**Background**

A network of children's clinics lends out prosthetic hands, and takes them back when the child outgrows them, usually after about a year. It needs a wrist-driven right hand with a small light, for children who have a wrist and part of a palm but no fingers. The hands are used in playgrounds, at camps and in bad weather, and get little care. About 200 are needed a year, each to its wearer's measurements.

**Goals**

- Close fully within 35 degrees of wrist movement; open by itself when the wrist relaxes.
- Make a fist for handles, and pinch with 5 N between thumb and index for no more than 3 N m at the wrist.
- Open to at least 65 mm between thumb and index.
- Carry a 2 kg bag.
- Survive a fall of 178 N on the palm, or on the front or back of the fist, and 10 N bending a straight finger back.
- Light the scene ahead while the hand grips. The child removes the light with the other hand, with less than 20 N; it stays on in play.
- Let an adult adjust the grip with a simple tool.

**Constraints**

- Typical limb: wrist 39 mm wide, its back 17 mm above the joint's axis; the palm is 35 mm wide and 30 mm thick, and ends 49 mm beyond the axis.
- Small changes in the limb must not call for a new hand.
- At most 265 mm long with straight fingers, 155 mm from wrist axis to fingertip, and 300 g with its light.
- The light is a bought key-ring type: 13 mm barrel, 19.4 mm head, 68 mm long, 22 g.
- Rain, sand and rinsing under a tap. No hard moving part may rub the skin.
- A middle-priced product: cost matters, since each hand serves one child briefly.

**Design reasoning**

**What 30 degrees of wrist must do**

I use 30 of the 35 degrees allowed. The open hand is bent back by 30 degrees, and the fist lies in line with the arm. Cords cross the back of the wrist 26 to 30 mm from its axis, so the movement draws about 15 mm (0.52 rad × 28 mm).

In the fist the index finger turns 37 degrees at its knuckle and 80 at its middle joint, 2.04 rad in all. Its cord must therefore pass about 7.3 mm under the pins on average. A 5 N pinch, 60 mm from the knuckle, is 300 N mm, or 41 N in that cord. The 48 mm thumb needs about 35 N. Together they ask 2.1 N m of the wrist (76 N × 28 mm). Return springs add up to 0.3 N m, which leaves 0.6 N m for friction.

A fall on the palm acts 44.5 mm ahead of the axis: 178 N × 44.5 mm = 7.9 N m. On the back of the knuckles, 78 mm out, the same fall brings 13.9 N m. That sizes the wrist.

**A wrist joint with a wrist inside it**

The limb fills the middle, so the hand turns on two short pivots. A soft strap hinge would be slimmer, but could not end the travel, and the child's own joint would take the 13.9 N m. The cords cannot be the stop either: a fall on the open palm slackens them.

Each forearm ear is therefore a solid hub of 13 mm radius with a tapered spur, which rocks in a 15 mm bay in the hand's wall. The bay's flanks stop it both ways. At about 14 mm from the axis each spur takes up to 500 N, and its 9 × 4.8 mm root sees about 28 MPa in bending. The 20 × 4.8 mm neck behind the hub sees about 25 MPa (178 N × 88.5 mm over two necks). Sintered nylon holds about 45 MPa. Ears of 2.7 mm would do for a fall on the palm, but one on the knuckles would bring nearly 50 MPa to their spurs' roots. The thicker ears make the wrist 4 mm wider, and the hand's wall stands out over the bays to cover them.

A stainless sleeve is pressed into the hand's ear and the arch's ear, and the forearm's ear runs on it. The screw tightens against the sleeve's end, so it cannot clamp the hinge. An acetal washer parts the moving ears.

**Keeping cords off the skin**

A slack cord would drop onto the wrist. The arch, a 2.2 mm spherical band, carries the cords over it. It turns with the hand and slides under the forearm shell's nose with a 0.5 mm gap, the same at every angle because both are spherical. Smooth cloth lies between arch and skin.

**Five cords, three wheels**

One pull shared through a balance bar would let the fingers settle round uneven things, but the bar needs some 15 mm of stroke on a short forearm. I give each digit its own braided polyethylene cord. Its two joints still share the stroke; the digits do not share with each other.

The cords draw unequal lengths, 13.4 to 15.8 mm, so the guides in each digit are placed to use up its own draw. PTFE tubes line the bends in the hand, and the nose's mouths open on a 5 mm radius.

Three wheels set the tension: one for the thumb, one for index and middle finger, one for ring and little finger. Two cords at 41 N on a 3.5 mm radius make 0.29 N m. Ten straight-sided teeth under each wheel hold that, and torque cannot lift them. An adult backs the screw off four turns with a 2.5 mm key, lifts the wheel 2 mm and turns it; each tooth winds 2.2 mm of cord.

**Digits that open themselves**

Every joint is a fork round a 6 mm tongue, on a 2.5 mm stainless pin. Elastic cord along the back would need a second channel through each digit, so a torsion spring sits in a pocket of each tongue instead. Faces that butt above the pin stop a finger bending back: 10 N at the tip of the 63 mm middle finger presses the knuckle's faces with about 10 MPa.

The outer segments end in barbed pegs for silicone fingertips, which also hide the cords' knots. A silicone pad in the palm stands 2.6 mm proud.

**Fist or pinch**

One thumb path has to serve both. With all cords just taut, the thumb goes in first and tucks under the fingers, which suits handles. With its wheel let out by two teeth, it meets the index tip 8 degrees before the stop. I accept that the change needs the key.

**A limb that changes**

Printing the limb's shape straight into the hand would save a piece, but every change would then cost a new hand. The socket is separate: 2.5 mm PETG sheet formed over a cast, on three M3 screws. Their nuts lie 0.1 mm under its inner face and the screws end 1 mm under it.

**The light and the straps**

On the back of the hand the light would swing with the wrist and sit over the cords. On the forearm it points along the arm, 60 mm above the wrist axis and well over the fist. Its holder slides onto a dovetail against a back wall, and a ball plunger keeps it there.

Cord pull tries to lift the shell's rear off the arm. At 3 N m, a strap 85 mm behind the axis takes 35 N, or 18 N a side. This rear strap is looped round bars under the flanks; a 30 mm strap over a padded cuff holds the front.

**Made singly, 200 times**

Moulds for the hard parts cannot pay when every hand has its own size. Shells, arch, segments, wheels, cover and holder are laser-sintered PA12, which needs no supports inside the cord ways. Powder must get out, so the forearm's grooves are open toward the arm and each channel in the hand has a clearing hole half way. Pivot and pin bores are reamed. Fingertips and pad are pressed silicone; sleeves and nuts are turned from 303 stainless; springs are coiled; bands are cut from fabric. Pins, screws, inserts, tubing, ball plunger and light are bought.

**Assembly and repair**

Each digit is built first. The liners and pad go into the hand, then thumb, index, middle, ring and little finger. The finger pins enter from the little finger's side, so an index repair starts by removing the other three fingers. The arch, the forearm with its wheels and cords, and the pivots follow. Then the cords are led through the hand and knotted in the digits, and fingertips, socket, straps and light go on. Cords are changed with the tensioner cover and fingertips off.

**Check against the brief**

The changes named below are not yet in the model: it still has the lower light holder and the thumb set by key, and lacks the pads under the socket's screw seats.

- Wrist movement: met, 30 degrees. Self-opening: to be tested with sand in the joints.
- Fist and 5 N pinch: missed as a pair on one setting; the thumb wheel must be reset. Will the clinics take a hand that an adult sets for one or the other, or pay for a thumb that the child can switch? The pinch should cost about 2.6 N m, to be tested.
- Opening: met, about 76 mm.
- 2 kg bag: to be tested. There is no grip lock, so the wearer holds nearly 3 N m throughout: about 2 N m for the cords (5 N a finger at 30 mm, through cords at 8 mm), 0.6 N m for the bag's own pull, 30 mm to the palm side of the wrist axis, and up to 0.3 N m for the springs. If a child cannot keep that up, the wrist needs a lock.
- Falls: at mid-palm and mid-back the sums hold. On the back of the knuckles, 78 mm out, they hold only if both spurs share the 13.9 N m, with about 28 MPa at their roots. One that meets its flank first could see up to 56 MPa, over nylon's 45, so the print's tolerance there must be worked out and the flanks dressed to meet together. On the front of the fist each of the forearm's pivot bores sees about 3 MPa (89 N on 6.1 × 4.8 mm). All are to be tested. Sideways the wrist is weak: without a limb inside, I still count on no more than 140 N, since the hand's own ears are no thicker than the pivots need. The brief names no fall on the side; the clinics must say whether these ears should be thickened for one.
- 10 N on a straight finger: met, about 10 MPa.
- Light while gripping: met in fist and pinch, where the hand's back stays within 27 mm of the axis' height and the light's lower edge is at 51 mm. Round thick things the wrist stays bent back, and the fingers rise into the beam: there it is missed. The holder must stand taller, by a height to be worked out with the hand round the thickest thing it can grip; the light will then catch more easily in play.
- Light's removal: 11 to 15 N expected, to be tested on the taller holder, which may tip and jam on its 12.5 mm dovetail when the child pulls at the light. A 10 g jolt on 25 g is only 2.5 N.
- Adjustment: met, with one hexagon key.
- Limb changes: met only for small ones, and missed at the screw seats. In places only about 1 mm is to spare round the socket, and none at its screw seats. Soft pads under the seats, thinned as the child grows, must make room there; their thickness is to be worked out, and adds to the hand's.
- Length: met, 237 mm. Wrist to fingertip: met, about 140 mm.
- Mass: about 250 g estimated, to be weighed.
- Rain, sand and rinsing: to be tested. The metal is stainless or brass, and the light comes off first. In rain it stays on, so its maker must be asked how well it is sealed.
- Rubbing: to be tested on the wearer; the arch's cheeks clear the cloth by only 1 mm.
- Cost: not costed; that must be done for 200 hands a year before release.
- Uneven objects: the first digit to touch can stop the wrist before the others grip. This stays open: if the children's usual handles slip, room must be found for the balance bar.

design.py (build123d, millimetres) builds the pieces and their assembly, and ends with product, the parts list, where each made piece names the folder of its shop programs. Its other words: bodies: what moves as one, the first standing still; joins: how the copies of a body hold; joints: a tree, each at 0 in the pose drawn; after: joints that move first; holds_by: the pair that keeps a setting, or hand, or load; flexible: thin and springy; stops: copies that meet at the end of a range; couples: gears, screws, belts and cables; followers: pushed along until they touch; springs: their two ends; cables: drawn only; order: each copy with the way it comes from, and how far; show: about six seconds of the product at work; stands: false if it is held, hung or bolted down; mounted: what a wall, door or bench holds; comes_out: pulls right out; in_place: wound, tied or threaded where it sits; carries: the load of its use; yearly: how many are made in a year; spec: the ratings, loads, sizes and flows of such a product; turn: leaves its place by turning; aside: pushed off its place meanwhile; drives: what moves each axis; tools: tool points with their payload. Part 1 of 2:

FILE: design.py
"""Child's wrist-driven right hand prosthesis with a flashlight, drawn as a closed fist.

The shells are built about the wrist centre: X toward the fingers, Y toward the thumb, Z out of the back of the hand.
A digit segment is built about its own pin: X along it, Y along the pin, Z toward its back.
"""
import functools
import math
from bisect import bisect
from collections import namedtuple
from itertools import accumulate

from build123d import *


WRIST_HEIGHT = 54.3
ARM = Pos(0, 0, WRIST_HEIGHT) * Rot(0, 0, -90)
SIDES = (1, -1)
PLAY = 0.3  # between printed faces that slide
LEAD_IN = 0.3

# Wrist. Each pair is the inner and outer face of a layer of the pivot, from the middle plane.
WRIST_TRAVEL = 30  # from the open hand to the fist, and from stop to stop: it draws 13.4 to 15.8 mm of cord
TIPS_MEET = -8  # where thumb and index come together, with the thumb's wheel let out by two teeth
ARCH_EAR, FOREARM_EAR, HAND_EAR = (21.8, 24.2), (24.5, 29.3), (30, 34.1)
EAR_R, EAR_ROUND, HUB_R, HUB_NECK = 7, 2, 13, 20  # the forearm's hubs lie behind the hand's ears
SPUR_END, SPUR_ROOT_R, SPUR_LEAD = 19, 4, 0.5  # each hub has a tapered spur, which rocks in a bay of the hand's wall
BAY_W, BAY_DIP, BAY_CORNER_R, BAY_LAND = 15, 8, 1.5, 3  # the bay's two flanks are the wrist's stops
BAY_COVER_Y, BAY_COVER_LAND, BAY_COVER_BEVEL = 33, 4, 2  # over each bay the hand's wall stands out, to so far from the middle plane
SLEEVE_HOLE, SLEEVE_D, WRIST_BORE, SLEEVE_END = 6, 6.06, 6.2, 32.3  # pressed in, and captive between flange and screw
SLEEVE_FLANGE_D, SLEEVE_FLANGE_T, WRIST_THREAD, WRIST_SCREW_L = 9, 0.7, 4, 6
SLEEVE_KEY_AF, SLEEVE_KEY_DEPTH = 4.05, 2  # an ISO 2936 key of 4 mm holds the sleeve against its screw
SLEEVE_L = SLEEVE_END - ARCH_EAR[0]
WASHER_D, WASHER_BORE, WASHER_T = 13, 6.4, 0.5
PIVOT_RECESS_D = 8.2  # takes an ISO 7380 M4 head
ARCH_R, ARCH_WALL, ARCH_GAP, ARCH_BLEND, ARCH_CORNER_R, ARCH_ROUND = 27.8, 2.2, 0.5, 6, 5, 1
ARCH_BAND = [(-7, -4.5), (-7, 3), (0, 17), (0, 34), (14.5, 34), (10, 10), (12, 4), (12, -6), (8, -10.5), (2, -10.5)]  # its crown stays off the arm, its cheeks cover the hubs

# Digit joints
PIN_D, PIN_L, PIN_SEAT, PIN_BORE = 2.5, 12, 2.48, 2.6  # pressed into the fork, running in the tongue
KNURL_D, KNURL_L = 2.58, 2.5  # the pin's knurled end bites into one cheek; drawn plain at its mean diameter
KNUCKLE_PIN_L, PIN_HEAD_D, PIN_HEAD_T = 14, 3.8, 0.6  # a knuckle's pin lies in both cheeks at its full diameter, and is drawn out by its head
TONGUE_W, TONGUE_R = 6, 4.6
FORK_W, FORK_R = TONGUE_W + 2 * PLAY, TONGUE_R + 0.4
ROOT_R, ROOT_W, HEAD_R, HEAD_W, WAIST = 7, 14.4, 6.5, 13.2, 12.6
SHOULDER_R, KNUCKLE_ROOM_R, KNUCKLE_ROOM_W = HEAD_R + 0.6, ROOT_R + 0.9, 18.6
STOP_X = 3  # the faces that butt over each pin and end a joint's opening
HOOD_RISE = 0.5  # the head is fuller over its stop face
DIGIT_RANGE = 80
# Return springs, matched so that 1 to 2 N in the cord closes both joints of a digit into the fist: wire, coils, angle as fitted, degrees of preload
Spring = namedtuple("Spring", "wire coils angle preload")
KNUCKLE_SPRING, MIDDLE_SPRING, THUMB_SPRING = Spring(0.6, 5, 45, 20), Spring(0.5, 5, DIGIT_RANGE, 45), Spring(0.5, 5, 60, 45)
COIL_D, COIL_GAP, LEG_L = 6.1, 0.05, 6.3
POCKET_D, ARBOR_D, POCKET_DEPTH, LEG_SLOT, LEG_Y = 6.8, 4.4, 4.2, 1.2, 2.6
LEG_TOP = COIL_D / 2
TIP_L, TIP_D, TIP_END_R = 14, 11.8, 4.7
PEG_D, PEG_L, BARB_D, BARB_AT, KNOT_D, KNOT_DEPTH = 6.6, 8, 8.2, 4.5, 3.6, 4.5
PEG_FLAT, TIP_STRETCH = 2.8, 0.3  # a fingertip's hollow is moulded so much under its peg all round, and the flat keeps it from turning
CORD_D, DUCT_W, DUCT_END_H, DUCT_ROOF_Z = 1, 1.8, 1.5, -3.5  # a duct narrows toward the knot
CORD_X, LIP_R = 7, 3  # a cord leaves its liner so far behind the pin, and turns on this radius in the digit

# A digit: its first axis, the turns of its plane, the lengths of its segments and its two angles in the fist, where only the fingers' middle joints are on their stops
Digit = namedtuple("Digit", "at yaw roll pitch inner outer knuckle middle")
DIGITS = {
    "index": Digit((73, 14.5, -7), 9, 0, 0, 23, 37, 37, DIGIT_RANGE),
    "middle": Digit((78, -3, 1), 7, 1, 0, 26, 37, 45, DIGIT_RANGE),
    "ring": Digit((73, -20, 1), 4, 6, 0, 23, 31, 47, DIGIT_RANGE),
    "little": Digit((65.5, -35.6, -4.5), 5, 10, 0, 20, 27, 50, DIGIT_RANGE),
    "thumb": Digit((46, 10.5, -37.5), 0, 205, -59, 20, 28, 55, THUMB_SPRING.angle),  # it sweeps in from the side, ahead of the index tip
}
FINGERS, THUMB = [DIGITS[n] for n in ("index", "middle", "ring", "little")], DIGITS["thumb"]
PIN_SIDE = {"thumb": 1, "index": -1, "middle": -1, "ring": -1, "little": -1}  # the order of fitting, and the side that each knuckle pin comes from
# A cord's guides: the height of its liner's mouth, the top of the inner segment's bridge, and x and z of the top of the outer segment's lip.
# With these arms each digit takes up, from straight to the fist, just the cord that the wrist draws for it.
Guide = namedtuple("Guide", "mouth bridge lip")
MEDIUM_BRIDGE, LONG_LIP = -4.3, (11, -4.3)
GUIDES = {
    "index": Guide(-8, MEDIUM_BRIDGE, LONG_LIP),
    "middle": Guide(-8, -3.3, LONG_LIP),
    "ring": Guide(-7, MEDIUM_BRIDGE, (10, -3)),
    "little": Guide(-7, -2.5, (9.5, -3.5)),
    "thumb": Guide(-8.5, -4.3, (10, -3.3)),
}

# Sculpted bodies as rows: x, y from and to, z from and to, fullness above and below, height of the widest line
HAND = [(2, -30.5, 30.5, -17, 23.5, 2.1, 2.5, -1), (14, -31.5, 30.5, -19.5, 23.5, 2.1, 2.7, -1), (28, -34.5, 29.5, -20.5, 22.7, 2.1, 3, -2.5),
        (42, -39, 28.5, -20.5, 21.3, 2, 3.2, -5), (56, -42.5, 27.5, -20, 18.7, 1.85, 3.2, -7), (66, -43.5, 25.5, -18.5, 15.8, 1.8, 3.2, -8),
        (76, -41.5, 20.5, -13.5, 12.8, 1.9, 3, -8), (86, -33, 9.5, -10, 11, 2.3, 2.5, -6)]
HAND_ROOM = [(0, -24, 24, -15.5, 21.3, 2.1, 2.6, 0), (14, -25, 24, -16.7, 21, 2.1, 2.7, 0), (28, -31.2, 26.4, -17.5, 19.7, 2.1, 3, -2),
             (42, -35.8, 25.4, -17.4, 18.2, 2, 3.2, -4.5), (55, -39, 24.4, -16.9, 15.7, 1.85, 3.2, -6.5)]
LINER_D, LINER_BORE, CHANNEL_D, CONDUIT_D = 2.5, 1.5, 2.7, 4.8  # PTFE tube in each of the hand's cord channels
LINER_STOP, CHANNEL_BENDS, CHANNEL_RUN_OUT = 3.5, (16, 8), 6  # a liner butts so far behind its channel's mouth
TRUMPET_R, TRUMPET_ANGLE, TRUMPET_AT = 5, 30, 2.5  # each channel's rear mouth opens on a radius, from so far inside
POWDER_HOLE_D = 3  # halves each channel, for clearing it of powder
HORN = [(1, 2, 27, 15, 56, 2.4, 2.8, 36), (10, -4, 28.8, 10, 62, 2.6, 3.2, 36), (21, -2, 28, 18, 60, 2.4, 2.9, 39),  # its x is the depth, its z the reach
        (30, 0, 26, 25, 58, 2.6, 2.7, 41), (39, 0, 23, 31, 54, 2.8, 2.8, 42), (47.5, 0.5, 21, 35.5, 51, 2.8, 2.8, 44)]
HORN_PLANE = Plane((0, 0, 0), x_dir=(0, 0, -1), z_dir=(1, 0, 0))
SOCKET_WAIST, SOCKET_FLARE_R = 16, 8  # behind its waist the socket flares away from the wrist crease
SOCKET = [(9, -21.6, 21.6, -17.2, 23.3, 2.05, 2.6, 0), (11.5, -21, 20.8, -16.3, 22.1, 2.05, 2.6, 0), (SOCKET_WAIST, -20.6, 20.3, -15.8, 20.6, 2.1, 2.6, 0),
          (21, -20.3, 19.7, -15.5, 19.2, 2.1, 2.6, 0), (28, -19.9, 18.3, -15.1, 17.2, 2.25, 2.6, 0), (40, -19, 14.5, -13.8, 14.6, 3, 2.6, 0),
          (47, -16.5, 11, -11, 11.5, 2.8, 2.4, 0), (52, -9, 2, -4.5, 4.5, 2.2, 2.2, 0)]
FOREARM = [(-96, -31.5, 31.5, -27, 27, 1.95, 2.15, 0), (-71, -30.5, 30.5, -27.5, 27.5, 2.15, 2.15, 0),
           (-41, -29, 29, -27, 27, 2.15, 2.15, 0), (-10, -27.5, 27.5, -26.5, 26.5, 2.15, 2.15, 0)]
SPINE = [(-95.5, -19, 19, 10, 30, 2.6, 3, 16), (-90, -20, 20, 10, 33.6, 3.4, 3, 16), (-81, -20.5, 20.5, 10, 34, 4.4, 3, 16), (-62, -19, 19, 10, 34, 4, 3, 17),
         (-34, -18, 18, 13, 34.5, 3, 3, 19), (-17, -14, 14, 20, 34.3, 2.4, 3, 25.5), (-7, -11, 11, 24, 33.9, 2.7, 3, 28.6),
         (-1.5, -7.8, 7.8, 26.5, 33.4, 3.2, 3.2, 30), (2, -3.3, 3.3, 27.6, 33.1, 3, 3, 30.4)]  # a full nose, for walls round the cords

# Hand body
HAND_REAR_EDGE = [(44, 32), (26, 15), (4, 4.8), (4, -5), (17, -19), (21, -30)]
VISOR_EDGE = [(60, 30), (68, 22), (75.5, 14), (78.5, 5), (83, -3.5), (80.5, -12), (80, -20), (74.5, -29), (70, -36), (62, -42), (54, -47)]  # x, y
VISOR_WAVE = [(36, -14), (25, -5.2), (20, 0), (14.5, 0.9), (9.5, 2.4), (5, 6.4), (1, 8.5), (-3, 8.8), (-12, 8.2), (-20.5, 8.9),  # y, z
              (-26, 7.6), (-30.5, 4), (-36.5, 3), (-43, -1.2), (-54, -14)]
RIDGE_H, RIDGE_W, RIDGE_FROM = 1.4, 6, 50  # the back sinks between the knuckles
VISOR_ROUND, HORN_ROUND, HORN_BLEND, REAR_EDGE_R = 1.5, 2, 6, 30
VISOR_WEB_X = 2  # the visor's thin end is one with the little finger's lug, to so far ahead of its pin
HORN_MOUTH, HORN_MOUTH_YAW = [(-3, -14), (-3, 1.5), (18, 12.5), (18, -14)], -12  # from the thumb's pin
SOCKET_WALL, SOCKET_RIM_R, BACK_SCREW_Y = 2.5, 1, 6
BACK_TILT, PALM_TILT = 18, 177  # of the socket's two milled flats
BACK_SEAT, PALM_SEAT = Pos(38, -3, 13.4) * Rot(0, BACK_TILT, 0), Pos(26.5, -5.5, -14.4) * Rot(0, PALM_TILT, 0)
SOCKET_SEATS = [*(BACK_SEAT * Pos(0, s * BACK_SCREW_Y, 0) for s in SIDES), PALM_SEAT]  # two screws on the back, one in the palm
NUT_HOLE, NUT_D, NUT_L, NUT_FLANGE_D, NUT_FLANGE_T, SOCKET_THREAD = 6.2, 6.26, 3.9, 8, 0.6, 3  # knurled, and pressed in warm
NUT_RECESS_D, NUT_SUNK = 8.2, 0.1  # the flanges lie under the socket's inner face
NUT_SLOT_W, NUT_SLOT_DEPTH = 7, NUT_L + NUT_SUNK - SOCKET_WALL + 0.5  # the barrels slide into slots in the hand's bosses
NUT_BEVEL, SLEEVE_BEVEL = 0.2, 0.2  # on the flanges' edges toward the skin
SOCKET_BOSS_D, SOCKET_SCREW_L, SOCKET_SCREW_HOLE, COUNTERSINK_D, SINK_RUN_OUT = 10.5, 8, 3.4, 6.92, 1  # for ISO 10642 M3
SCREW_TIP_SUNK, SCREW_HEAD_SUNK = 1, 0.1  # a tip stays inside its nut, clear of the skin, with every tolerance against it
SCREW_HEAD_Z = SOCKET_SCREW_L - SOCKET_WALL + SCREW_TIP_SUNK
PAD_SEAT = Pos(44.5, -18, -18.6) * Rot(180, 0, 0)
PAD_L, PAD_W, PAD_R, PAD_T, PAD_LIP, PAD_LIP_T, PAD_SUNK = 25, 25, 7, 5, 0.8, 1.2, 2.4
CORD_WAYS = {  # mouth and first corner of the covered channels in the hand's back
    "index": [(30, 9, 18.6), (48, 11, 13.8)],
    "middle": [(31.5, -3, 20), (50.5, -3, 14)],
    "ring": [(30.5, -13, 19), (49, -17.5, 14)],
    "little": [(28.5, -18.5, 17), (42.5, -27, 10)],
    "thumb": [(28, 14, 17), (45, 23, 5)],
}

# Forearm shell
FOREARM_WALL, BEAD_H, BEAD_W, BEAD_TOP, BEAD_FALL, NOSE_ROUND = 3.3, 1.4, 5, -4.5, 1.5, 0.8
FOREARM_EDGE = [(-10, -10.5), (-44, -11.5), (-84, -13), (-96, -7)]
VENT_R, VENT_PITCH, VENT_FIRST, VENTS, VENT_ROWS = 4.6, 8, -30, 8, (3, 21)  # rows: degrees above level
STRAP_FRONT, STRAP_W, STRAP_T = -40, 30, 1.5
STRAP_SLOT = [(0, 19.5), (21, 19.5), (24, 26.6), (17.8, 26.6), (13.8, 23), (0, 23)]  # y, z
# The middle line of a band by its corners: y, z and bend radius
STRAP_WAY = [(23, 21, 0), (32.7, 11, 26), (32.7, -14.2, 10), (0, -24, 28), (-32.7, -14.2, 10), (-32.7, 11, 26), (-22, 22.2, 4),
             (15, 22.2, 3), (20.9, 25.6, 3), (34.3, 11.7, 27.6), (34.3, -15.4, 11.6), (0, -25.7, 29.6), (-12, -22.1, 0)]
CUFF_FRONT, CUFF_W, CUFF_T = -22, 48, 3
CUFF_WAY = [(4, 19.5, 0), (11.3, 19.5, 10), (22.3, 8.5, 20), (22.3, -14.95, 16), (0, -21.65, 25.75), (-22.3, -14.95, 16),
            (-22.3, 8.5, 20), (-11.3, 19.5, 10), (-4, 19.5, 0)]
GUARD_FRONT, GUARD_W, GUARD_T = 2, 30, 1  # its rear 6 mm are sewn into the cuff
GUARD_WAY = [(20.3, -3, 0), (20.3, 7.7, 18), (10.5, 17.5, 8), (-10.5, 17.5, 8), (-20.3, 7.7, 18), (-20.3, -3, 0)]
REAR_STRAP_W, REAR_STRAP_T, HOOK_TAB_T = 20, 1.5, 1
REAR_STRAP_PLACE = Pos(-74.6, 0, 0) * Rot(0, -8, 0)
BAR_Y, BAR_Z, BAR_R, BAR_SLOT = (27, 30.4), (-15, -10.5), 1.55, 3  # the rear strap is looped round a bar under each flank
SLING_FLANK_Z, SLING_CORNER, SLING_R = -17, (11, -29), 24

# Tensioner. Heights are from the wrist axis.
WHEELS = {"thumb": (-81, 7), "front": (-69, 0), "outer": (-81, -7)}
WHEEL_OF = {"index": "front", "middle": "front", "ring": "outer", "little": "outer", "thumb": "thumb"}
WHEEL_D, WHEEL_TOP, FLUTES, FLUTE_D, FLUTE_L = 10, 38.5, 10, 1.5, 3
DISH_D, DISH_Z = 15, (33.2, 34.4)  # the spine is dished round each wheel
LOCK_TEETH, LOCK_ROOT_D, LOCK_D, LOCK_TOOTH_W = 10, 9.4, 12.4, 1.6  # straight-sided teeth round each wheel's foot, which no torque lifts
LOCK_Z, LOCK_PLAY, WELL_D = (27, 28.8), 0.25, 15.3  # floor and rim of the cover's toothed wells
LOCK_THREAD, LOCK_PITCH, LOCK_SCREW_L, LOCK_SCREW_Z, LOCK_HOLE, LOCK_RECESS_D = 3, 0.5, 12, 35.5, 3.3, 6  # for ISO 4762 M3
INSERT_D, INSERT_L = 4, 4  # heat-set insert M3 x 4, flush with the well's floor
WHEEL_LIFT = 2  # out of its well, once its screw is backed off by four turns
DRUM_D, DRUM_Z = 6, (LOCK_Z[1], 30.8)  # one tooth winds 2.2 mm of cord
CHAMBER_D, CHAMBER_TOP, CHAMBER_BEVEL = WELL_D + 2 * PLAY, 32, 0.8
CHAMBER_OPEN_L, CHAMBER_OPEN_W = 10, 18  # the front chamber is open to the two grooves that pass it
EYE_D, EYE_R, EYE_TURN = 1.4, 3.45, 54  # each cord has an eye of its own in the wheel's head
NICHE_W, NICHE_R, NICHE_Z = 3.4, 2.5, (32.2, 34.7)  # and over it a niche for its knot, which is in reach when the wheel is lifted
COVER_Z, COVER_RIM, COVER_END = (23, 26), 8.3, 4.3
COVER_SCREWS, COVER_SCREW_Z = [(-58, -1.5), (-89, 0)], 24.8
GROOVE_W, GROOVE_TOP, GROOVE_END = 3, 31.4, -12  # behind the nose the cords run in grooves that are open toward the arm
FAIRLEAD_W, FAIRLEAD_H, FAIRLEAD_ROUND, FAIRLEAD_BEND_R, FAIRLEAD_RUN = 2.6, 1.6, 0.6, 8, 2.3  # the cords' ways through the nose
BELL_R, BELL_ANGLE = 5, 44  # their mouths open on this radius, further than a cord turns
THROAT_X, THROAT_Y, THROAT_Z, THROAT_YAW = -2.8, 5.6, 30.5, 25  # where a side mouth begins, and how far it points outward
SPINE_WAYS = {  # the side of the drum that the cords leave, and the throat of their mouth
    "thumb": (1, Pos(THROAT_X, THROAT_Y, THROAT_Z) * Rot(0, 0, THROAT_YAW)),
    "front": (1, Pos(-0.2, 0, 30.9)),
    "outer": (-1, Pos(THROAT_X, -THROAT_Y, THROAT_Z) * Rot(0, 0, -THROAT_YAW)),
}

# Accessory seat, holder and flashlight
SEAT_X, SEAT_W, SEAT_Z, SEAT_FLARE = (-36, -21), 16, 37, 2.5
BACK_WALL_T, BACK_WALL_W, BACK_WALL_TOP, SEAT_CHEEK_L = 4.5, 22, 40.5, 5
RAIL_L, RAIL_NECK, RAIL_W, RAIL_H, RAIL_LEAD = 12.5, 9, 11.4, 2.2, 0.8  # dovetail
FOOT_LIFT, RAIL_GAP = 0.4, 0.6  # the detent lifts the foot until the dovetail's flanks bear
DETENT_X, DETENT_D, DETENT_L, DETENT_COLLAR_D, DETENT_COLLAR_T = 6, 6, 7, 6.5, 1  # press-in ball plunger
DETENT, DETENT_SEAT, DETENT_DRAIN = Pos(SEAT_X[0] + DETENT_X, 0, SEAT_Z + RAIL_H), 5.92, 4
BALL_D, BALL_TRAVEL, BALL_OUT, DIMPLE_D, DIMPLE_DEPTH = 5, 1.5, 1.25, 4, 1.2
FOOT_L, FOOT_W, FOOT_H, PILLAR_L, PILLAR_W, PILLAR_WALL = 15, 15.4, 4.2, 9.5, 13, 1.2
WINDOW_Z, WINDOW_W, SIDE_WINDOW_L = (5.6, 12.8), 9, 4.5
CLIP_X, CLIP_D, CLIP_TOP, CLIP_GRIP, JAW_T = (-15, 10), 17.5, 5.4, 0.3, 1.7
TORCH_Z, TORCH_FRONT, TORCH_L, BARREL_D, TORCH_HEAD_D, TORCH_HEAD_L = 60.3, 3, 68, 13, 19.4, 13
LEDS, LED_D, LED_CIRCLE_R, LED_FLOOR, BUTTON_AT, BUTTON_D, BUTTON_H = 5, 5, 5.2, 3.5, 42, 5, 2.5
LED_RIM_D, LED_RIM_T, REFLECTOR_T = 5.5, 1, 1  # each LED's rim lies behind the reflector
LED_SEATS = [Rot(360 * k / LEDS, 0, 0) * Pos(-LED_FLOOR, LED_CIRCLE_R, 0) * Rot(0, 90, 0) for k in range(LEDS)]


# Sculpted bodies

def section(row, relief, count):
    """The outline of one row; relief(x, y) raises or sinks its upper half."""
    x, y0, y1, z0, z1, above, below, mid = row
    y, half, edges = (y0 + y1) / 2, (y1 - y0) / 2, []
    for high, power in ((z1 - mid, above), (z0 - mid, below)):
        fine = []
        for k in range(401):
            turn = k * math.pi / 400
            across = y + half * math.copysign(abs(math.cos(turn)) ** (2 / power), math.cos(turn))
            rise = math.sin(turn) ** (2 / power) if 0 < k < 400 else 0
            fine.append((across, mid + rise * (high + (relief(x, across) if relief and high > 0 else 0))))
        run = [0, *accumulate(math.dist(a, b) for a, b in zip(fine, fine[1:]))]
        points = [Vector(x, *fine[0])]
        for k in range(1, count):
            i = bisect(run, s := run[-1] * k / count) - 1
            t = (s - run[i]) / (run[i + 1] - run[i])
            points.append(Vector(x, *(a + (b - a) * t for a, b in zip(fine[i], fine[i + 1]))))
        ways = [Vector(0, 0, math.copysign(run[-1] / count, way * high)) for way in SIDES]
        edges.append(Edge.make_spline([*points, Vector(x, *fine[-1])], ways, parameters=list(range(count + 1)), scale=False))
    return Wire(edges)


def even(rows, count):
    """Rows at even steps, on curves that pass through the given ones and never overshoot them."""
    steps = [math.hypot(b[0] - a[0], max(abs(v - u) for u, v in zip(a[1:5], b[1:5]))) for a, b in zip(rows, rows[1:])]
    rates = [[(v - u) / h for u, v in zip(a, b)] for a, b, h in zip(rows, rows[1:], steps)]
    slopes = [rates[0], *([2 * p * q / (p + q) if p * q > 0 else 0 for p, q in zip(a, b)] for a, b in zip(rates, rates[1:])), rates[-1]]
    out = []
    for i in range(count):
        s, k = i * sum(steps) / (count - 1), 0
        while k < len(steps) - 1 and s > steps[k]:
            s, k = s - steps[k], k + 1
        t, h = s / steps[k], steps[k]
        out.append([(1 + 2 * t) * (1 - t) ** 2 * a + t * (1 - t) ** 2 * h * p + t * t * (3 - 2 * t) * b + t * t * (t - 1) * h * q
                    for a, b, p, q in zip(rows[k], rows[k + 1], slopes[k], slopes[k + 1])])
    return out


def body(rows, relief=None, at=Plane.XY, sections=18):
    """A smooth solid along X through the rows."""
    return Solid.make_loft([at * section(row, relief, 24 if relief else 12) for row in even(rows, sections)])


def grown(rows, by, start=0, end=0):
    """The rows, larger all round by so much, with their first and last x shifted."""
    shifts = [start, *[0] * (len(rows) - 2), end]
    return [(x + dx, y0 - by, y1 + by, z0 - by, z1 + by, *rest) for dx, (x, y0, y1, z0, z1, *rest) in zip(shifts, rows)]


def lined(rows, wall):
    """The rows of the room inside a cup of even wall that is open at its first row."""
    out = []
    for k, row in enumerate(rows):
        a, b = rows[max(k - 1, 0)], rows[min(k + 1, len(rows) - 1)]
        lean = math.atan2(sum(abs(b[i] - a[i]) for i in range(1, 5)) / 4, b[0] - a[0])
        inward, back = wall * math.cos(lean), wall * (1 if row is rows[-1] else math.sin(lean))
        out.append((row[0] - back, row[1] + inward, row[2] - inward, row[3] + inward, row[4] - inward, *row[5:]))
    return out


def oval(x, width, height, fullness=2.6):
    return (x, -width / 2, width / 2, -height / 2, height / 2, fullness, fullness, 0)


def side_plane(y=0):
    """A sketch plane in x and z at y; it extrudes toward -Y."""
    return Plane.XZ.offset(-y)


def outline(*points, mode=Mode.ADD):
    """A polygon in the open sketch, whichever way round its corners are listed."""
    area = sum(a[0] * b[1] - a[1] * b[0] for a, b in zip(points, (*points[1:], points[0])))
    return Polygon(*(points if area > 0 else points[::-1]), align=None, mode=mode)


def flexed(x, z, angle):
    """A point of a side view after its link has closed by angle."""
    c, s = math.cos(math.radians(angle)), math.sin(math.radians(angle))
    return x * c + z * s, z * c - x * s


def duct_runs(corners):
    """The straight runs (start, end) of a channel, between its two bends."""
    headings = [(b - a).normalized() for a, b in zip(corners, corners[1:])]
    reach = [0, *(r * math.tan(math.radians(a.get_angle(b)) / 2) for r, a, b in zip(CHANNEL_BENDS, headings, headings[1:])), 0]
    return [(corners[k] + h * reach[k], corners[k + 1] - h * reach[k + 1]) for k, h in enumerate(headings)]


def duct_path(corners, before, after):
    """The middle line of a channel, run on past its first and last corner."""
    runs = [list(run) for run in duct_runs(corners)]
    runs[0][0] -= (corners[1] - corners[0]).normalized() * before
    runs[-1][1] += (corners[-1] - corners[-2]).normalized() * after
    edges = [Edge.make_line(*runs[0])]
    for (a, b), run in zip(runs, runs[1:]):
        edges += [Edge.make_tangent_arc(b, b - a, run[0]), Edge.make_line(*run)]
    return Wire(edges)


def duct(corners, d, before, after, bore=0):
    path = duct_path(corners, before, after)
    with BuildPart() as tube:
        with BuildSketch(Plane(path @ 0, z_dir=path % 0)):
            Circle(d / 2)
            if bore:
                Circle(bore / 2, mode=Mode.SUBTRACT)
        sweep(path=path)
    return tube.part


def cross_hole(d, x=0, mouths=()):
    """Cuts a bore along Y through the open part, with a lead-in at each mouth (y, the way it faces)."""
    with Locations(Pos(x, 0, 0) * Rot(90, 0, 0)):
        Cylinder(d / 2, 3 * HAND_EAR[1], mode=Mode.SUBTRACT)
    for y, way in mouths:
        with Locations(Pos(x, y, 0) * Rot(-90 * way, 0, 0)):
            Cone(d / 2 - LEAD_IN, d / 2 + 3 * LEAD_IN, 4 * LEAD_IN, mode=Mode.SUBTRACT)


ON_BASE = (Align.CENTER, Align.CENTER, Align.MIN)
HANGING = (Align.CENTER, Align.CENTER, Align.MAX)


# Digits

def knuckle_place(d):
    return Pos(d.at) * Rot(0, 0, d.yaw) * Rot(d.roll, 0, 0) * Rot(0, d.pitch, 0)


def inner_place(d):
    return knuckle_place(d) * Rot(0, d.knuckle, 0)


def outer_place(d):
    return inner_place(d) * Pos(d.inner, 0, 0) * Rot(0, d.middle, 0)


def spring_pocket(way, leg_turn=0):
    """The room of a return spring in a tongue whose link lies toward way * X: a ring round the arbor, a slot for the fixed leg, and a relief for the moving one."""
    mouth = side_plane(-way * TONGUE_W / 2)
    with BuildPart() as pocket:
        with BuildSketch(mouth):
            Circle(POCKET_D / 2)
            corners = [(0, LEG_TOP), (LEG_L + 0.6, LEG_TOP), (LEG_L + 0.6, LEG_TOP - LEG_SLOT), (0, LEG_TOP - LEG_SLOT)]
            outline(*(flexed(way * x, z, leg_turn) for x, z in corners))
            Circle(ARBOR_D / 2, mode=Mode.SUBTRACT)
        extrude(amount=-way * POCKET_DEPTH)
        with BuildSketch(mouth):
            outline((-way * 0.5, LEG_TOP + 0.6), (-way * HEAD_R, LEG_TOP + 0.6), (-way * HEAD_R, -HEAD_R), (-way * 0.5, -HEAD_R))
            Circle(ARBOR_D / 2, mode=Mode.SUBTRACT)
        extrude(amount=-way * (LEG_SLOT - PLAY))
    return pocket.part


def inner_segment(name):
    """Forked at both ends: the root straddles a lug of the hand, and the hooded head takes the outer segment's tongue."""
    def barrel(x, way, r, width):
        return [oval(x + way * r * math.sqrt(1 - f * f), width - 4.4 * (1 - f), 2 * r * f, 3.6 - f) for f in (0.25, 0.5, 0.75, 0.92, 1)]

    length, bridge = DIGITS[name].inner, GUIDES[name].bridge
    head = [(x, y0, y1, z0, z1 + HOOD_RISE * (x > length), above + 0.8, *rest) for x, y0, y1, z0, z1, above, *rest in barrel(length, 1, HEAD_R, HEAD_W)]
    rows = [*barrel(0, -1, ROOT_R, ROOT_W), oval(0.6 * length, WAIST, WAIST), *head[::-1]]
    hood, far = TONGUE_R + PLAY, 2 * ROOT_R
    with BuildPart() as segment:
        add(body(rows, sections=26))
        with BuildSketch(side_plane()):
            Circle(FORK_R)
            outline((STOP_X, far), (-far, far), (-far, -far), (FORK_R + 1, -far), (FORK_R, 0), (STOP_X, 0))
            with Locations((length, 0)):
                Circle(FORK_R)
                outline((0, hood), (STOP_X, hood), (STOP_X, far), (far, far), (far, -far),
                        flexed(far, -TONGUE_R, DIGIT_RANGE), flexed(0, -TONGUE_R, DIGIT_RANGE))
        extrude(amount=FORK_W / 2, both=True, mode=Mode.SUBTRACT)
        for x, way in ((0, 1), (length, -1)):
            with Locations((x + way * (LEG_L + 0.6) / 2, way * (FORK_W - LEG_SLOT) / 2, LEG_TOP)):  # groove for the spring's leg
                Box(LEG_L + 0.6, LEG_SLOT, far, align=HANGING, mode=Mode.SUBTRACT)
        with BuildSketch(side_plane()):  # the cord's slot, open toward the palm but for a round bridge
            outline((0, bridge + DUCT_W), (length, bridge + DUCT_W), (length, -far), (0, -far))
            with Locations((length / 2, bridge - LIP_R)):
                Circle(LIP_R, mode=Mode.SUBTRACT)
        extrude(amount=DUCT_W / 2, both=True, mode=Mode.SUBTRACT)
        for x, width in ((0, ROOT_W), (length, HEAD_W)):
            cross_hole(PIN_SEAT, x, [(s * width / 2, s) for s in SIDES])
    return segment.part


def outer_segment(name):
    """A tongue whose step butts on the hood, a tapering body and a barbed peg for the fingertip; the cord's knot lies in the peg."""
    length, far = DIGITS[name].outer, 2 * ROOT_R
    base, knot, lip = length - TIP_L, knot_x(length), lip_centre(name)
    rows = [oval(-HEAD_R, HEAD_W, 2 * HEAD_R), oval(SHOULDER_R, HEAD_W, WAIST), oval(base, TIP_D, TIP_D, 2)]
    with BuildPart() as segment:
        add(body(rows, sections=8))
        with BuildSketch(side_plane()):
            Circle(TONGUE_R)
            outline((0, TONGUE_R), (STOP_X, TONGUE_R), (STOP_X, far), (length, far),
                    (length, -far), (SHOULDER_R + 1, -ROOT_R), (SHOULDER_R - 1.4, -TONGUE_R), (0, -TONGUE_R))
        extrude(amount=far, both=True, mode=Mode.INTERSECT)
        for s in SIDES:
            with BuildSketch(side_plane(s * TONGUE_W / 2)):
                Circle(SHOULDER_R)
            extrude(amount=-s * far, mode=Mode.SUBTRACT)
        add(Pos(base, 0, 0) * peg(0))
        with Locations(Pos(base + PEG_L, 0, 0) * Rot(0, 90, 0)):
            Cylinder(KNOT_D / 2, KNOT_DEPTH, align=HANGING, mode=Mode.SUBTRACT)
        with BuildSketch(side_plane()):  # the cord's duct, from under the tongue over a round lip to the knot
            floor = lip + Vector(flexed(0, LIP_R, -duct_rise(name)))
            outline((0, DUCT_ROOF_Z), (knot, DUCT_END_H / 2), (knot, -DUCT_END_H / 2), (floor.X, floor.Y), (floor.X, -far), (0, -far))
            Circle(TONGUE_R, mode=Mode.SUBTRACT)
            with Locations(lip):
                Circle(LIP_R, mode=Mode.SUBTRACT)
        extrude(amount=DUCT_W / 2, both=True, mode=Mode.SUBTRACT)
        add(spring_pocket(1), mode=Mode.SUBTRACT)
        cross_hole(PIN_BORE, 0, [(TONGUE_W / 2, 1)])
    return segment.part


def peg(under):
    """The barbed peg with its flat, or so much under it the hollow of a fingertip."""
    neck, barb = PEG_D / 2 - under, BARB_D / 2 - under
    with BuildPart() as stud:
        with BuildSketch():
            outline((0, 0), (0, neck), (BARB_AT, neck), (BARB_AT, barb), (BARB_AT + 1, barb), (PEG_L, neck - 0.6), (PEG_L, 0))
        revolve(axis=Axis.X)
        split(bisect_by=Plane.XY.offset(PEG_FLAT - under), keep=Keep.BOTTOM)
    return stud.part


def knot_x(length):
    return length - TIP_L + PEG_L - KNOT_DEPTH


def lip_centre(name):
    return Vector(GUIDES[name].lip) - Vector(0, LIP_R)


def duct_rise(name):
    """The slope in degrees of an outer segment's duct, whose floor is tangent to the lip."""
    run = Vector(knot_x(DIGITS[name].outer), -DUCT_END_H / 2) - lip_centre(name)
    return math.degrees(math.atan2(run.Y, run.X) - math.asin(LIP_R / run.length))


def make_long_inner_segment():
    return inner_segment("middle")


def make_medium_inner_segment():
    return inner_segment("index")


def make_short_inner_segment():
    return inner_segment("little")


def make_thumb_inner_segment():
    return inner_segment("thumb")


def make_long_outer_segment():
    return outer_segment("middle")


def make_medium_outer_segment():
    return outer_segment("ring")


def make_short_outer_segment():
    return outer_segment("little")


def make_thumb_outer_segment():
    return outer_segment("thumb")


def make_fingertip():
    centre = TIP_L - TIP_END_R
    x, r = flexed(0, TIP_END_R, 13)
    with BuildPart() as tip:
        with BuildSketch(side_plane()):
            with BuildLine():
                Polyline((TIP_L, 0), (0, 0), (0, TIP_D / 2))
                end = RadiusArc((TIP_L, 0), (centre + x, r), -TIP_END_R)
                TangentArc(end @ 1, (0, TIP_D / 2), tangent=end % 1)
            make_face()
        revolve(axis=Axis.X)
        add(peg(TIP_STRETCH), mode=Mode.SUBTRACT)
    return tip.part


def first_spring(d):
    """The thumb's base takes a middle joint's spring, wound further, so that the thumb's tip bends while it swings in."""
    return MIDDLE_SPRING if d is THUMB else KNUCKLE_SPRING


def coil_r(s):
    return (COIL_D - s.wire) / 2


def coil_length(s):
    return (s.wire + COIL_GAP) * (s.coils + s.angle / 360)


def return_spring(s):
    """Wound about Y from y = 0; one leg points along -X, the other along X closed by the spring's angle. Closing winds it tighter."""
    r = coil_r(s)
    turns = Plane((0, 0, 0), x_dir=(0, 0, 1), z_dir=(0, 1, 0)) * Edge.make_helix(s.wire + COIL_GAP, coil_length(s), r)
    x, z = flexed(LEG_L, r, s.angle)
    with BuildPart() as spring:
        with BuildLine() as wire:
            Line((-LEG_L, 0, r), turns @ 0)
            add([turns.trim(k / (2 * s.coils), (k + 1) / (2 * s.coils)) for k in range(2 * s.coils)])
            Line(turns @ 1, (x, coil_length(s), z))
        with BuildSketch(Plane((-LEG_L, 0, r), z_dir=(1, 0, 0))):
            Circle(s.wire / 2)
        sweep(path=wire.wire())
    return spring.part


def make_knuckle_spring():
    return return_spring(KNUCKLE_SPRING)


def make_middle_spring():
    return return_spring(MIDDLE_SPRING)


def make_thumb_spring():
    return return_spring(THUMB_SPRING)


# Hand

def knuckle_ridges(x, y):
    grow = max(x - RIDGE_FROM, 0) / (HAND[-1][0] - RIDGE_FROM)
    return RIDGE_H * grow * (2 * sum(math.exp(-((y - d.at[1]) / RIDGE_W) ** 2) for d in FINGERS) - 1.3)


def hand_way(name):
    """The corners of a cord's channel, from the hand's rear edge to its mouth under the knuckle."""
    mouth = knuckle_place(DIGITS[name]) * Pos(-CORD_X, 0, GUIDES[name].mouth)
    return [*map(Vector, CORD_WAYS[name]), (mouth * Pos(-CHANNEL_RUN_OUT, 0, 0)).position, mouth.position]


def liner(name):
    """PTFE tube, pushed in from the knuckle until it butts; the cord's drag keeps it there."""
    return duct(hand_way(name), LINER_D, -LINER_STOP, 0, LINER_BORE)


def make_index_liner():
    return liner("index")


def make_middle_liner():
    return liner("middle")


def make_ring_liner():
    return liner("ring")


def make_little_liner():
    return liner("little")


def make_thumb_liner():
    return liner("thumb")


def digit_room(sweep_angle, y0, y1, top):
    """What a digit's root sweeps, about its first axis."""
    r, far = KNUCKLE_ROOM_R, 30
    with BuildPart() as room:
        with BuildSketch(side_plane(y1)):
            Circle(r)
            outline((0, r), (1, top), (far, top), (far, -far), flexed(far, -r, sweep_angle), flexed(0, -r, sweep_angle))
        extrude(amount=y1 - y0)
    return room.part


def lug(d):
    """The tongue that a digit turns on; its beak stops the digit when it is straight and its heel when it is shut, and its back rises into the visor where that covers it."""
    back, top = -KNUCKLE_ROOM_R - 1, HEAD_R - 0.3 if d is DIGITS["little"] else KNUCKLE_ROOM_R + 0.3
    heel = [flexed(FORK_R + z / (2 * ROOT_R), -z, DIGIT_RANGE) for z in (HEAD_R, STOP_X)]
    with BuildPart() as tongue:
        with BuildSketch(side_plane()):
            Circle(TONGUE_R)
            outline((0, -TONGUE_R), (STOP_X, 0), (STOP_X, HEAD_R - 0.4), (STOP_X - 0.6, HEAD_R + 0.2), (-1, HEAD_R + 0.2), (-2, top),
                    (-TONGUE_R, top - 0.6), (back, TONGUE_R - 1), (back, heel[0][1]), *heel)
        extrude(amount=TONGUE_W / 2, both=True)
        with Locations((-CORD_X / 2, 0, -TONGUE_R)):  # the cord's groove through the heel
            Box(CORD_X, DUCT_W, HEAD_R, align=HANGING, mode=Mode.SUBTRACT)
        add(spring_pocket(-1, d.knuckle - first_spring(d).angle), mode=Mode.SUBTRACT)
        cross_hole(PIN_BORE, 0, [(-TONGUE_W / 2, -1)])
    return tongue.part


def finger_rooms():
    """The opening under the visor."""
    half, wide = KNUCKLE_ROOM_W / 2, 20
    with BuildPart() as rooms:
        for d in FINGERS:
            add(knuckle_place(d) * digit_room(DIGIT_RANGE, -wide if d is FINGERS[-1] else -half, wide if d is FINGERS[0] else half, 2 * ROOT_R))
        with BuildSketch(Plane.YZ):
            with BuildLine():
                Spline(*VISOR_WAVE)
                Polyline(VISOR_WAVE[-1], (VISOR_WAVE[-1][0], -24), (VISOR_WAVE[0][0], -24), VISOR_WAVE[0])
            make_face()
        extrude(amount=100, mode=Mode.INTERSECT)
        with Locations(knuckle_place(DIGITS["little"]) * Pos(VISOR_WEB_X, 0, TONGUE_R)):
            Box(2 * KNUCKLE_ROOM_R, TONGUE_W, ROOT_R, align=(Align.MAX, Align.CENTER, Align.MIN), mode=Mode.SUBTRACT)
    return rooms.part


def bay_outline(more, end):
    """The side view of a bay, or so much wider to each side, from the wrist axis to end."""
    with BuildSketch() as bay:
        half = BAY_W / 2 + more
        outline(*(flexed(x, z, BAY_DIP) for x, z in [(0, -half), (end, -half), (end, half), (0, half)]))
        fillet(bay.vertices().sort_by(Axis.X)[-2:], BAY_CORNER_R + more)
    return bay.sketch


def bay_cover(side):
    """The raised wall over a bay, before the bay is cut."""
    with BuildPart() as cover:
        extrude(side_plane(side * FOREARM_EAR[0]) * bay_outline(BAY_COVER_LAND, SPUR_END + BAY_COVER_LAND), amount=-side * (BAY_COVER_Y - FOREARM_EAR[0]))
        chamfer(cover.faces().sort_by(Axis((0, 0, 0), (0, side, 0)))[-1].edges(), BAY_COVER_BEVEL)
    return cover.part


def hand_hollow():
    """The room in the shell, up to the knuckle block and less the cords' conduits and the lands round the bays."""
    with BuildPart() as hollow:
        add(body(HAND_ROOM, sections=10))
        for name in DIGITS:
            add(duct(hand_way(name), CONDUIT_D, 1, 0), mode=Mode.SUBTRACT)
        for s in SIDES:
            extrude(side_plane(s * ARCH_EAR[0]) * bay_outline(BAY_LAND, SPUR_END + BAY_LAND), amount=-s * HUB_R, mode=Mode.SUBTRACT)
    return hollow.solids().sort_by(SortBy.VOLUME)[-1]


def trumpet():
    """The rear mouth of a channel that runs along Z."""
    throat, flare = (DUCT_W / 2, TRUMPET_AT), Vector(flexed(-TRUMPET_R, 0, -TRUMPET_ANGLE))
    rim = Vector(throat) + Vector(TRUMPET_R, 0) + flare
    with BuildPart() as mouth:
        with BuildSketch(side_plane()):
            with BuildLine():
                TangentArc(throat, rim, tangent=(0, -1))
                Polyline(rim, (rim.X, -2 * LINER_STOP), (0, -2 * LINER_STOP), (0, LINER_STOP + 1), (DUCT_W / 2, LINER_STOP + 1), throat)
            make_face()
        revolve(axis=Axis.Z)
    return mouth.part


def socket_boss():
    with BuildPart() as boss:
        Cylinder(SOCKET_BOSS_D / 2, SCREW_HEAD_Z + 2 * SCREW_HEAD_SUNK, align=ON_BASE)
        fillet(boss.edges().sort_by(Axis.Z)[-1], 1.2)
    return boss.part


def make_hand_body():
    with BuildPart() as hand:
        add(body(HAND, knuckle_ridges))
        horn = body(HORN, at=HORN_PLANE, sections=12)
        add(horn.fillet(HORN_ROUND, horn.faces().sort_by(Axis.Z)[0].edges()))
        fillet(hand.edges(Select.NEW), HORN_BLEND)
        with BuildSketch():  # the visor's edge
            with BuildLine():
                Spline(*VISOR_EDGE)
                Polyline(VISOR_EDGE[-1], (100, VISOR_EDGE[-1][1]), (100, VISOR_EDGE[0][1]), VISOR_EDGE[0])
            make_face()
        extrude(amount=30, both=True, mode=Mode.SUBTRACT)
        fillet(hand.faces().filter_by(GeomType.EXTRUSION).edges(), VISOR_ROUND)
        add(hand_hollow(), mode=Mode.SUBTRACT)
        with BuildSketch(Plane(PAD_SEAT).offset(PAD_SUNK)):  # land round the palm pad
            RectangleRounded(PAD_L + 5, PAD_W + 5, PAD_R + 2.5)
        extrude(amount=-PAD_SUNK - 2.2)
        add([seat * socket_boss() for seat in SOCKET_SEATS])

        # Rear edge, room for the arch, the bays under their covers, and the two pivot ears
        add([bay_cover(s) for s in SIDES])
        with BuildSketch(side_plane()) as behind:
            outline(*HAND_REAR_EDGE, (-10, HAND_REAR_EDGE[-1][1]), (-10, HAND_REAR_EDGE[0][1]))
            fillet(behind.vertices().sort_by_distance(HAND_REAR_EDGE[1])[0], REAR_EDGE_R)
        extrude(amount=50, both=True, mode=Mode.SUBTRACT)
        Sphere(ARCH_R + PLAY, rotation=(90, 0, 180), mode=Mode.SUBTRACT)
        Cylinder(HUB_R + 0.5, 2 * HAND_EAR[0], rotation=(90, 0, 0), mode=Mode.SUBTRACT)
        extrude(side_plane() * bay_outline(0, SPUR_END + PLAY), amount=FOREARM_EAR[1] + PLAY, both=True, mode=Mode.SUBTRACT)
        with BuildSketch() as bosses:
            for s in SIDES:
                outline(*((-r, s * y) for r, y in [(0, HAND_EAR[0]), (EAR_R, HAND_EAR[0]), (EAR_R, HAND_EAR[1]), (0, HAND_EAR[1])]))
                fillet(bosses.vertices().sort_by_distance((-EAR_R, s * HAND_EAR[1]))[0], EAR_ROUND)
        revolve(axis=Axis.Y)
        for s in SIDES:
            with Locations(Pos(0, s * SLEEVE_END, 0) * Rot(-90 * s, 0, 0)):
                Cylinder(PIVOT_RECESS_D / 2, 3, align=ON_BASE, mode=Mode.SUBTRACT)
        cross_hole(SLEEVE_HOLE, 0, [(s * HAND_EAR[0], -s) for s in SIDES])

        # Knuckles and the thumb's mouth
        add(finger_rooms(), mode=Mode.SUBTRACT)
        half = ROOT_W / 2 + 0.6
        add(knuckle_place(THUMB) * digit_room(DIGIT_RANGE, -half, half, KNUCKLE_ROOM_R), mode=Mode.SUBTRACT)
        with BuildSketch(Plane(Pos(THUMB.at) * Rot(0, 0, HORN_MOUTH_YAW) * Rot(90, 0, 0))):
            outline(*HORN_MOUTH)
        extrude(amount=20, both=True, mode=Mode.SUBTRACT)
        add([knuckle_place(d) * lug(d) for d in DIGITS.values()])

        # Cord channels, socket screws and the undercut recess of the palm pad
        for name in DIGITS:
            way = hand_way(name)
            bend = duct_path(way, 0, 0).edges()[1] @ 0.5
            add(duct(way, CHANNEL_D, -LINER_STOP, 2), mode=Mode.SUBTRACT)
            add(Plane(way[0], z_dir=way[1] - way[0]) * trumpet(), mode=Mode.SUBTRACT)
            with Locations(Plane(bend, z_dir=bend - way[1])):
                Cylinder(POWDER_HOLE_D / 2, CONDUIT_D, align=ON_BASE, mode=Mode.SUBTRACT)
        head, r, sink = SCREW_HEAD_Z + SCREW_HEAD_SUNK, SOCKET_SCREW_HOLE / 2, COUNTERSINK_D / 2
        for seat in SOCKET_SEATS:
            with BuildSketch(Plane(seat * Rot(90, 0, 0))):
                outline((0, -1), (r, -1), (r, head - sink + r), (sink + SINK_RUN_OUT, head + SINK_RUN_OUT), (sink + SINK_RUN_OUT, head + 4), (0, head + 4))
            revolve(axis=Axis(seat), mode=Mode.SUBTRACT)
            with BuildSketch(Plane(seat)):  # the nut's slot is open toward the wrist
                SlotCenterPoint((math.copysign(SOCKET_BOSS_D / 4, waist_x(seat)), 0), (0, 0), NUT_SLOT_W)
            extrude(amount=NUT_SLOT_DEPTH, both=True, mode=Mode.SUBTRACT)
        for lip, height in ((PAD_LIP, PAD_LIP_T), (0, PAD_T)):
            with BuildSketch(Plane(PAD_SEAT)):
                RectangleRounded(PAD_L + 2 * lip, PAD_W + 2 * lip, PAD_R + lip)
            extrude(amount=height, mode=Mode.SUBTRACT)
    return hand.part


def make_palm_pad():
    with BuildPart() as pad:
        with BuildSketch():
            RectangleRounded(PAD_L, PAD_W, PAD_R)
        extrude(amount=PAD_T)
        fillet(pad.edges().group_by(Axis.Z)[-1], 1.5)
        with BuildSketch():
            RectangleRounded(PAD_L + 2 * PAD_LIP, PAD_W + 2 * PAD_LIP, PAD_R + PAD_LIP)
        extrude(amount=PAD_LIP_T)
    return pad.part

def waist_x(seat):
    """Where, along a seat's own X, its flat runs out into the socket's flare."""
    return (SOCKET_WAIST - seat.position.X) / Plane(seat).x_dir.X


@functools.cache
def socket_form(inset):
    """The socket's outside, or with inset the cast of the limb that it is formed over; both have flats for the screws."""
    with BuildPart() as form:
        add(body(lined(even(SOCKET, 24), inset) if inset else SOCKET, sections=24))
        for seat in (BACK_SEAT, PALM_SEAT):
            with BuildSketch(Plane(seat * Rot(90, 0, 0))):
                SlotCenterPoint((-waist_x(seat), SOCKET_FLARE_R), (waist_x(seat), SOCKET_FLARE_R), 2 * (SOCKET_FLARE_R + inset))
            extrude(amount=30, both=True, mode=Mode.SUBTRACT)
    return form.part


def make_socket():
    with BuildPart() as socket:
        add(socket_form(0))
        add(socket_form(SOCKET_WALL), mode=Mode.SUBTRACT)
        fillet(socket.faces().sort_by(Axis.X)[0].edges(), SOCKET_RIM_R)
        with Locations(*SOCKET_SEATS):
            Cylinder(NUT_HOLE / 2, 4 * SOCKET_WALL, mode=Mode.SUBTRACT)
            with Locations((0, 0, NUT_SUNK + NUT_FLANGE_T - SOCKET_WALL)):
                Cylinder(NUT_RECESS_D / 2, SOCKET_WALL, align=HANGING, mode=Mode.SUBTRACT)
    return socket.part


def make_arch():
    """A band of a sphere about the wrist centre: it keeps the cords off the limb, and slides under the forearm's nose."""
    with BuildPart() as arch:
        for r, cheek, mode in ((ARCH_R, ARCH_EAR[1], Mode.ADD), (ARCH_R - ARCH_WALL, ARCH_EAR[0], Mode.SUBTRACT)):
            with BuildSketch(Plane.YZ) as profile:
                Circle(r)
                Rectangle(2 * cheek, 2 * r, align=(Align.CENTER, Align.MAX), mode=Mode.INTERSECT)
                fillet([profile.vertices().sort_by_distance((s * r, -r / 2))[0] for s in SIDES], ARCH_BLEND)
            revolve(axis=Axis.Y, mode=mode)
        with BuildSketch(side_plane()) as side:
            outline(*ARCH_BAND)
            fillet(side.vertices(), ARCH_CORNER_R)
        extrude(amount=ARCH_R, both=True, mode=Mode.INTERSECT)
        fillet(arch.edges(Select.NEW), ARCH_ROUND)
        for s in SIDES:  # a key runs on from each cheek into the hand's bay, and covers the spur
            extrude(side_plane(s * ARCH_EAR[1]) * bay_outline(-PLAY / 2, SPUR_END), amount=s * (ARCH_EAR[1] - ARCH_EAR[0]))
        Cylinder((SLEEVE_FLANGE_D + 0.4) / 2, 2 * (ARCH_EAR[0] + SLEEVE_FLANGE_T), rotation=(90, 0, 0), mode=Mode.SUBTRACT)
        cross_hole(SLEEVE_HOLE, 0, [(s * (ARCH_EAR[0] + SLEEVE_FLANGE_T), -s) for s in SIDES])
    return arch.part


# Forearm and tensioner

def lock_outline(more):
    """A wheel's toothed foot, or so much larger all round its well in the cover."""
    with BuildSketch() as star:
        Circle(LOCK_ROOT_D / 2 + more)
        with PolarLocations(0, LOCK_TEETH):
            Rectangle(LOCK_D, LOCK_TOOTH_W + 2 * more, align=(Align.MIN, Align.CENTER))
        Circle(LOCK_D / 2 + more, mode=Mode.INTERSECT)
    return star.sketch


def cover_outline(more):
    (x, y), front, (first, _), (last, _) = WHEELS["thumb"], WHEELS["front"][0], *COVER_SCREWS
    side, end = y + COVER_RIM + more, COVER_END + more
    half = [(first + end, COVER_RIM + more + 1), (front, COVER_RIM + more + 1.5), (x + 4, side), (x - 6, side), (last - end, y)]
    with BuildSketch() as shape:
        outline(*half, *((u, -v) for u, v in half[::-1]))
        fillet(shape.vertices(), 3 + more)
    return shape.sketch


def dovetail(height, wider=0):
    """The rail's section over the seat, its flanks run on to that height."""
    neck = RAIL_NECK / 2 + wider
    top = neck + (RAIL_W - RAIL_NECK) / 2 * height / RAIL_H
    return [(-neck, 0), (neck, 0), (top, height), (-top, height)]


def spine_way(wheel):
    """The way of a wheel's cords: where they leave the drum, enter the nose, and turn toward their mouth."""
    (x, y), (side, throat) = WHEELS[wheel], SPINE_WAYS[wheel]
    corner = (throat * Pos(-FAIRLEAD_RUN, 0, 0)).position
    start = Vector(x, y + side * (DRUM_D + CORD_D) / 2, corner.Z)
    return start, start + (corner - start) * ((GROOVE_END - x) / (corner.X - x)), corner


def fairlead(wheel):
    """The cords' way through the nose. It bends toward their channels in the hand, and ends in a bell mouth."""
    (_, entry, corner), throat = spine_way(wheel), SPINE_WAYS[wheel][1]
    across = Plane(throat * Plane.YZ.location)
    with BuildPart() as lead:
        with BuildLine() as way:
            FilletPolyline(throat.position, corner, entry, radius=FAIRLEAD_BEND_R)
        with BuildSketch(across):
            RectangleRounded(FAIRLEAD_W, FAIRLEAD_H, FAIRLEAD_ROUND)
        sweep(path=way.wire())
        for k in range(5):
            ahead, under = flexed(0, BELL_R, k * BELL_ANGLE / 4)
            flare = BELL_R - under
            with BuildSketch(across.offset(ahead)):
                with Locations((0, -flare / 4)):
                    RectangleRounded(FAIRLEAD_W + 2 * flare, FAIRLEAD_H + 1.5 * flare, FAIRLEAD_ROUND + flare / 2)
        loft()
    return lead.part


def wheel_room():
    """A wheel's chamber, the bore for its head."""
    wall, bore = CHAMBER_D / 2, WHEEL_D / 2 + PLAY
    with BuildPart() as room:
        with BuildSketch(side_plane()):
            outline((0, COVER_Z[0]), (wall, COVER_Z[0]), (wall, CHAMBER_TOP - CHAMBER_BEVEL), (wall - CHAMBER_BEVEL, CHAMBER_TOP),
                    (bore, CHAMBER_TOP), (bore, DISH_Z[0]), (DISH_D / 2, DISH_Z[1]), (0, DISH_Z[1]))
        revolve(axis=Axis.Z)
    return room.part


def rim_bead():
    """The thickened frame round the forearm shell's edges."""
    rear, front = FOREARM[0][0], FOREARM[-1][0]
    with BuildPart() as bead:
        add(body(grown(FOREARM, BEAD_H), sections=6))
        with BuildSketch(side_plane()) as field:
            outline((rear + BEAD_W, BEAD_TOP - BEAD_FALL), (front - BEAD_W, BEAD_TOP), (front - BEAD_W, 40), (rear + BEAD_W, 40))
            fillet(field.vertices(), 2)
        extrude(amount=40, both=True, mode=Mode.SUBTRACT)
    return bead.part


def vents():
    """Triangles that point up and down in turn, in rows on both flanks."""
    with BuildPart() as vent:
        with BuildSketch(side_plane(ARCH_EAR[0])) as triangle:
            with Locations((0, -VENT_R / 4)):
                RegularPolygon(VENT_R, 3, rotation=90)
            fillet(triangle.vertices(), 0.5)
        extrude(amount=-14)
    return [Pos(VENT_FIRST - k * VENT_PITCH, 0, 0) * Rot(90 - s * (90 - rise), 0, 0) * Rot(0, 180 * ((k + row + (s < 0) + 1) % 2), 0) * vent.part
            for s in SIDES for row, rise in enumerate(VENT_ROWS) for k in range(VENTS)]
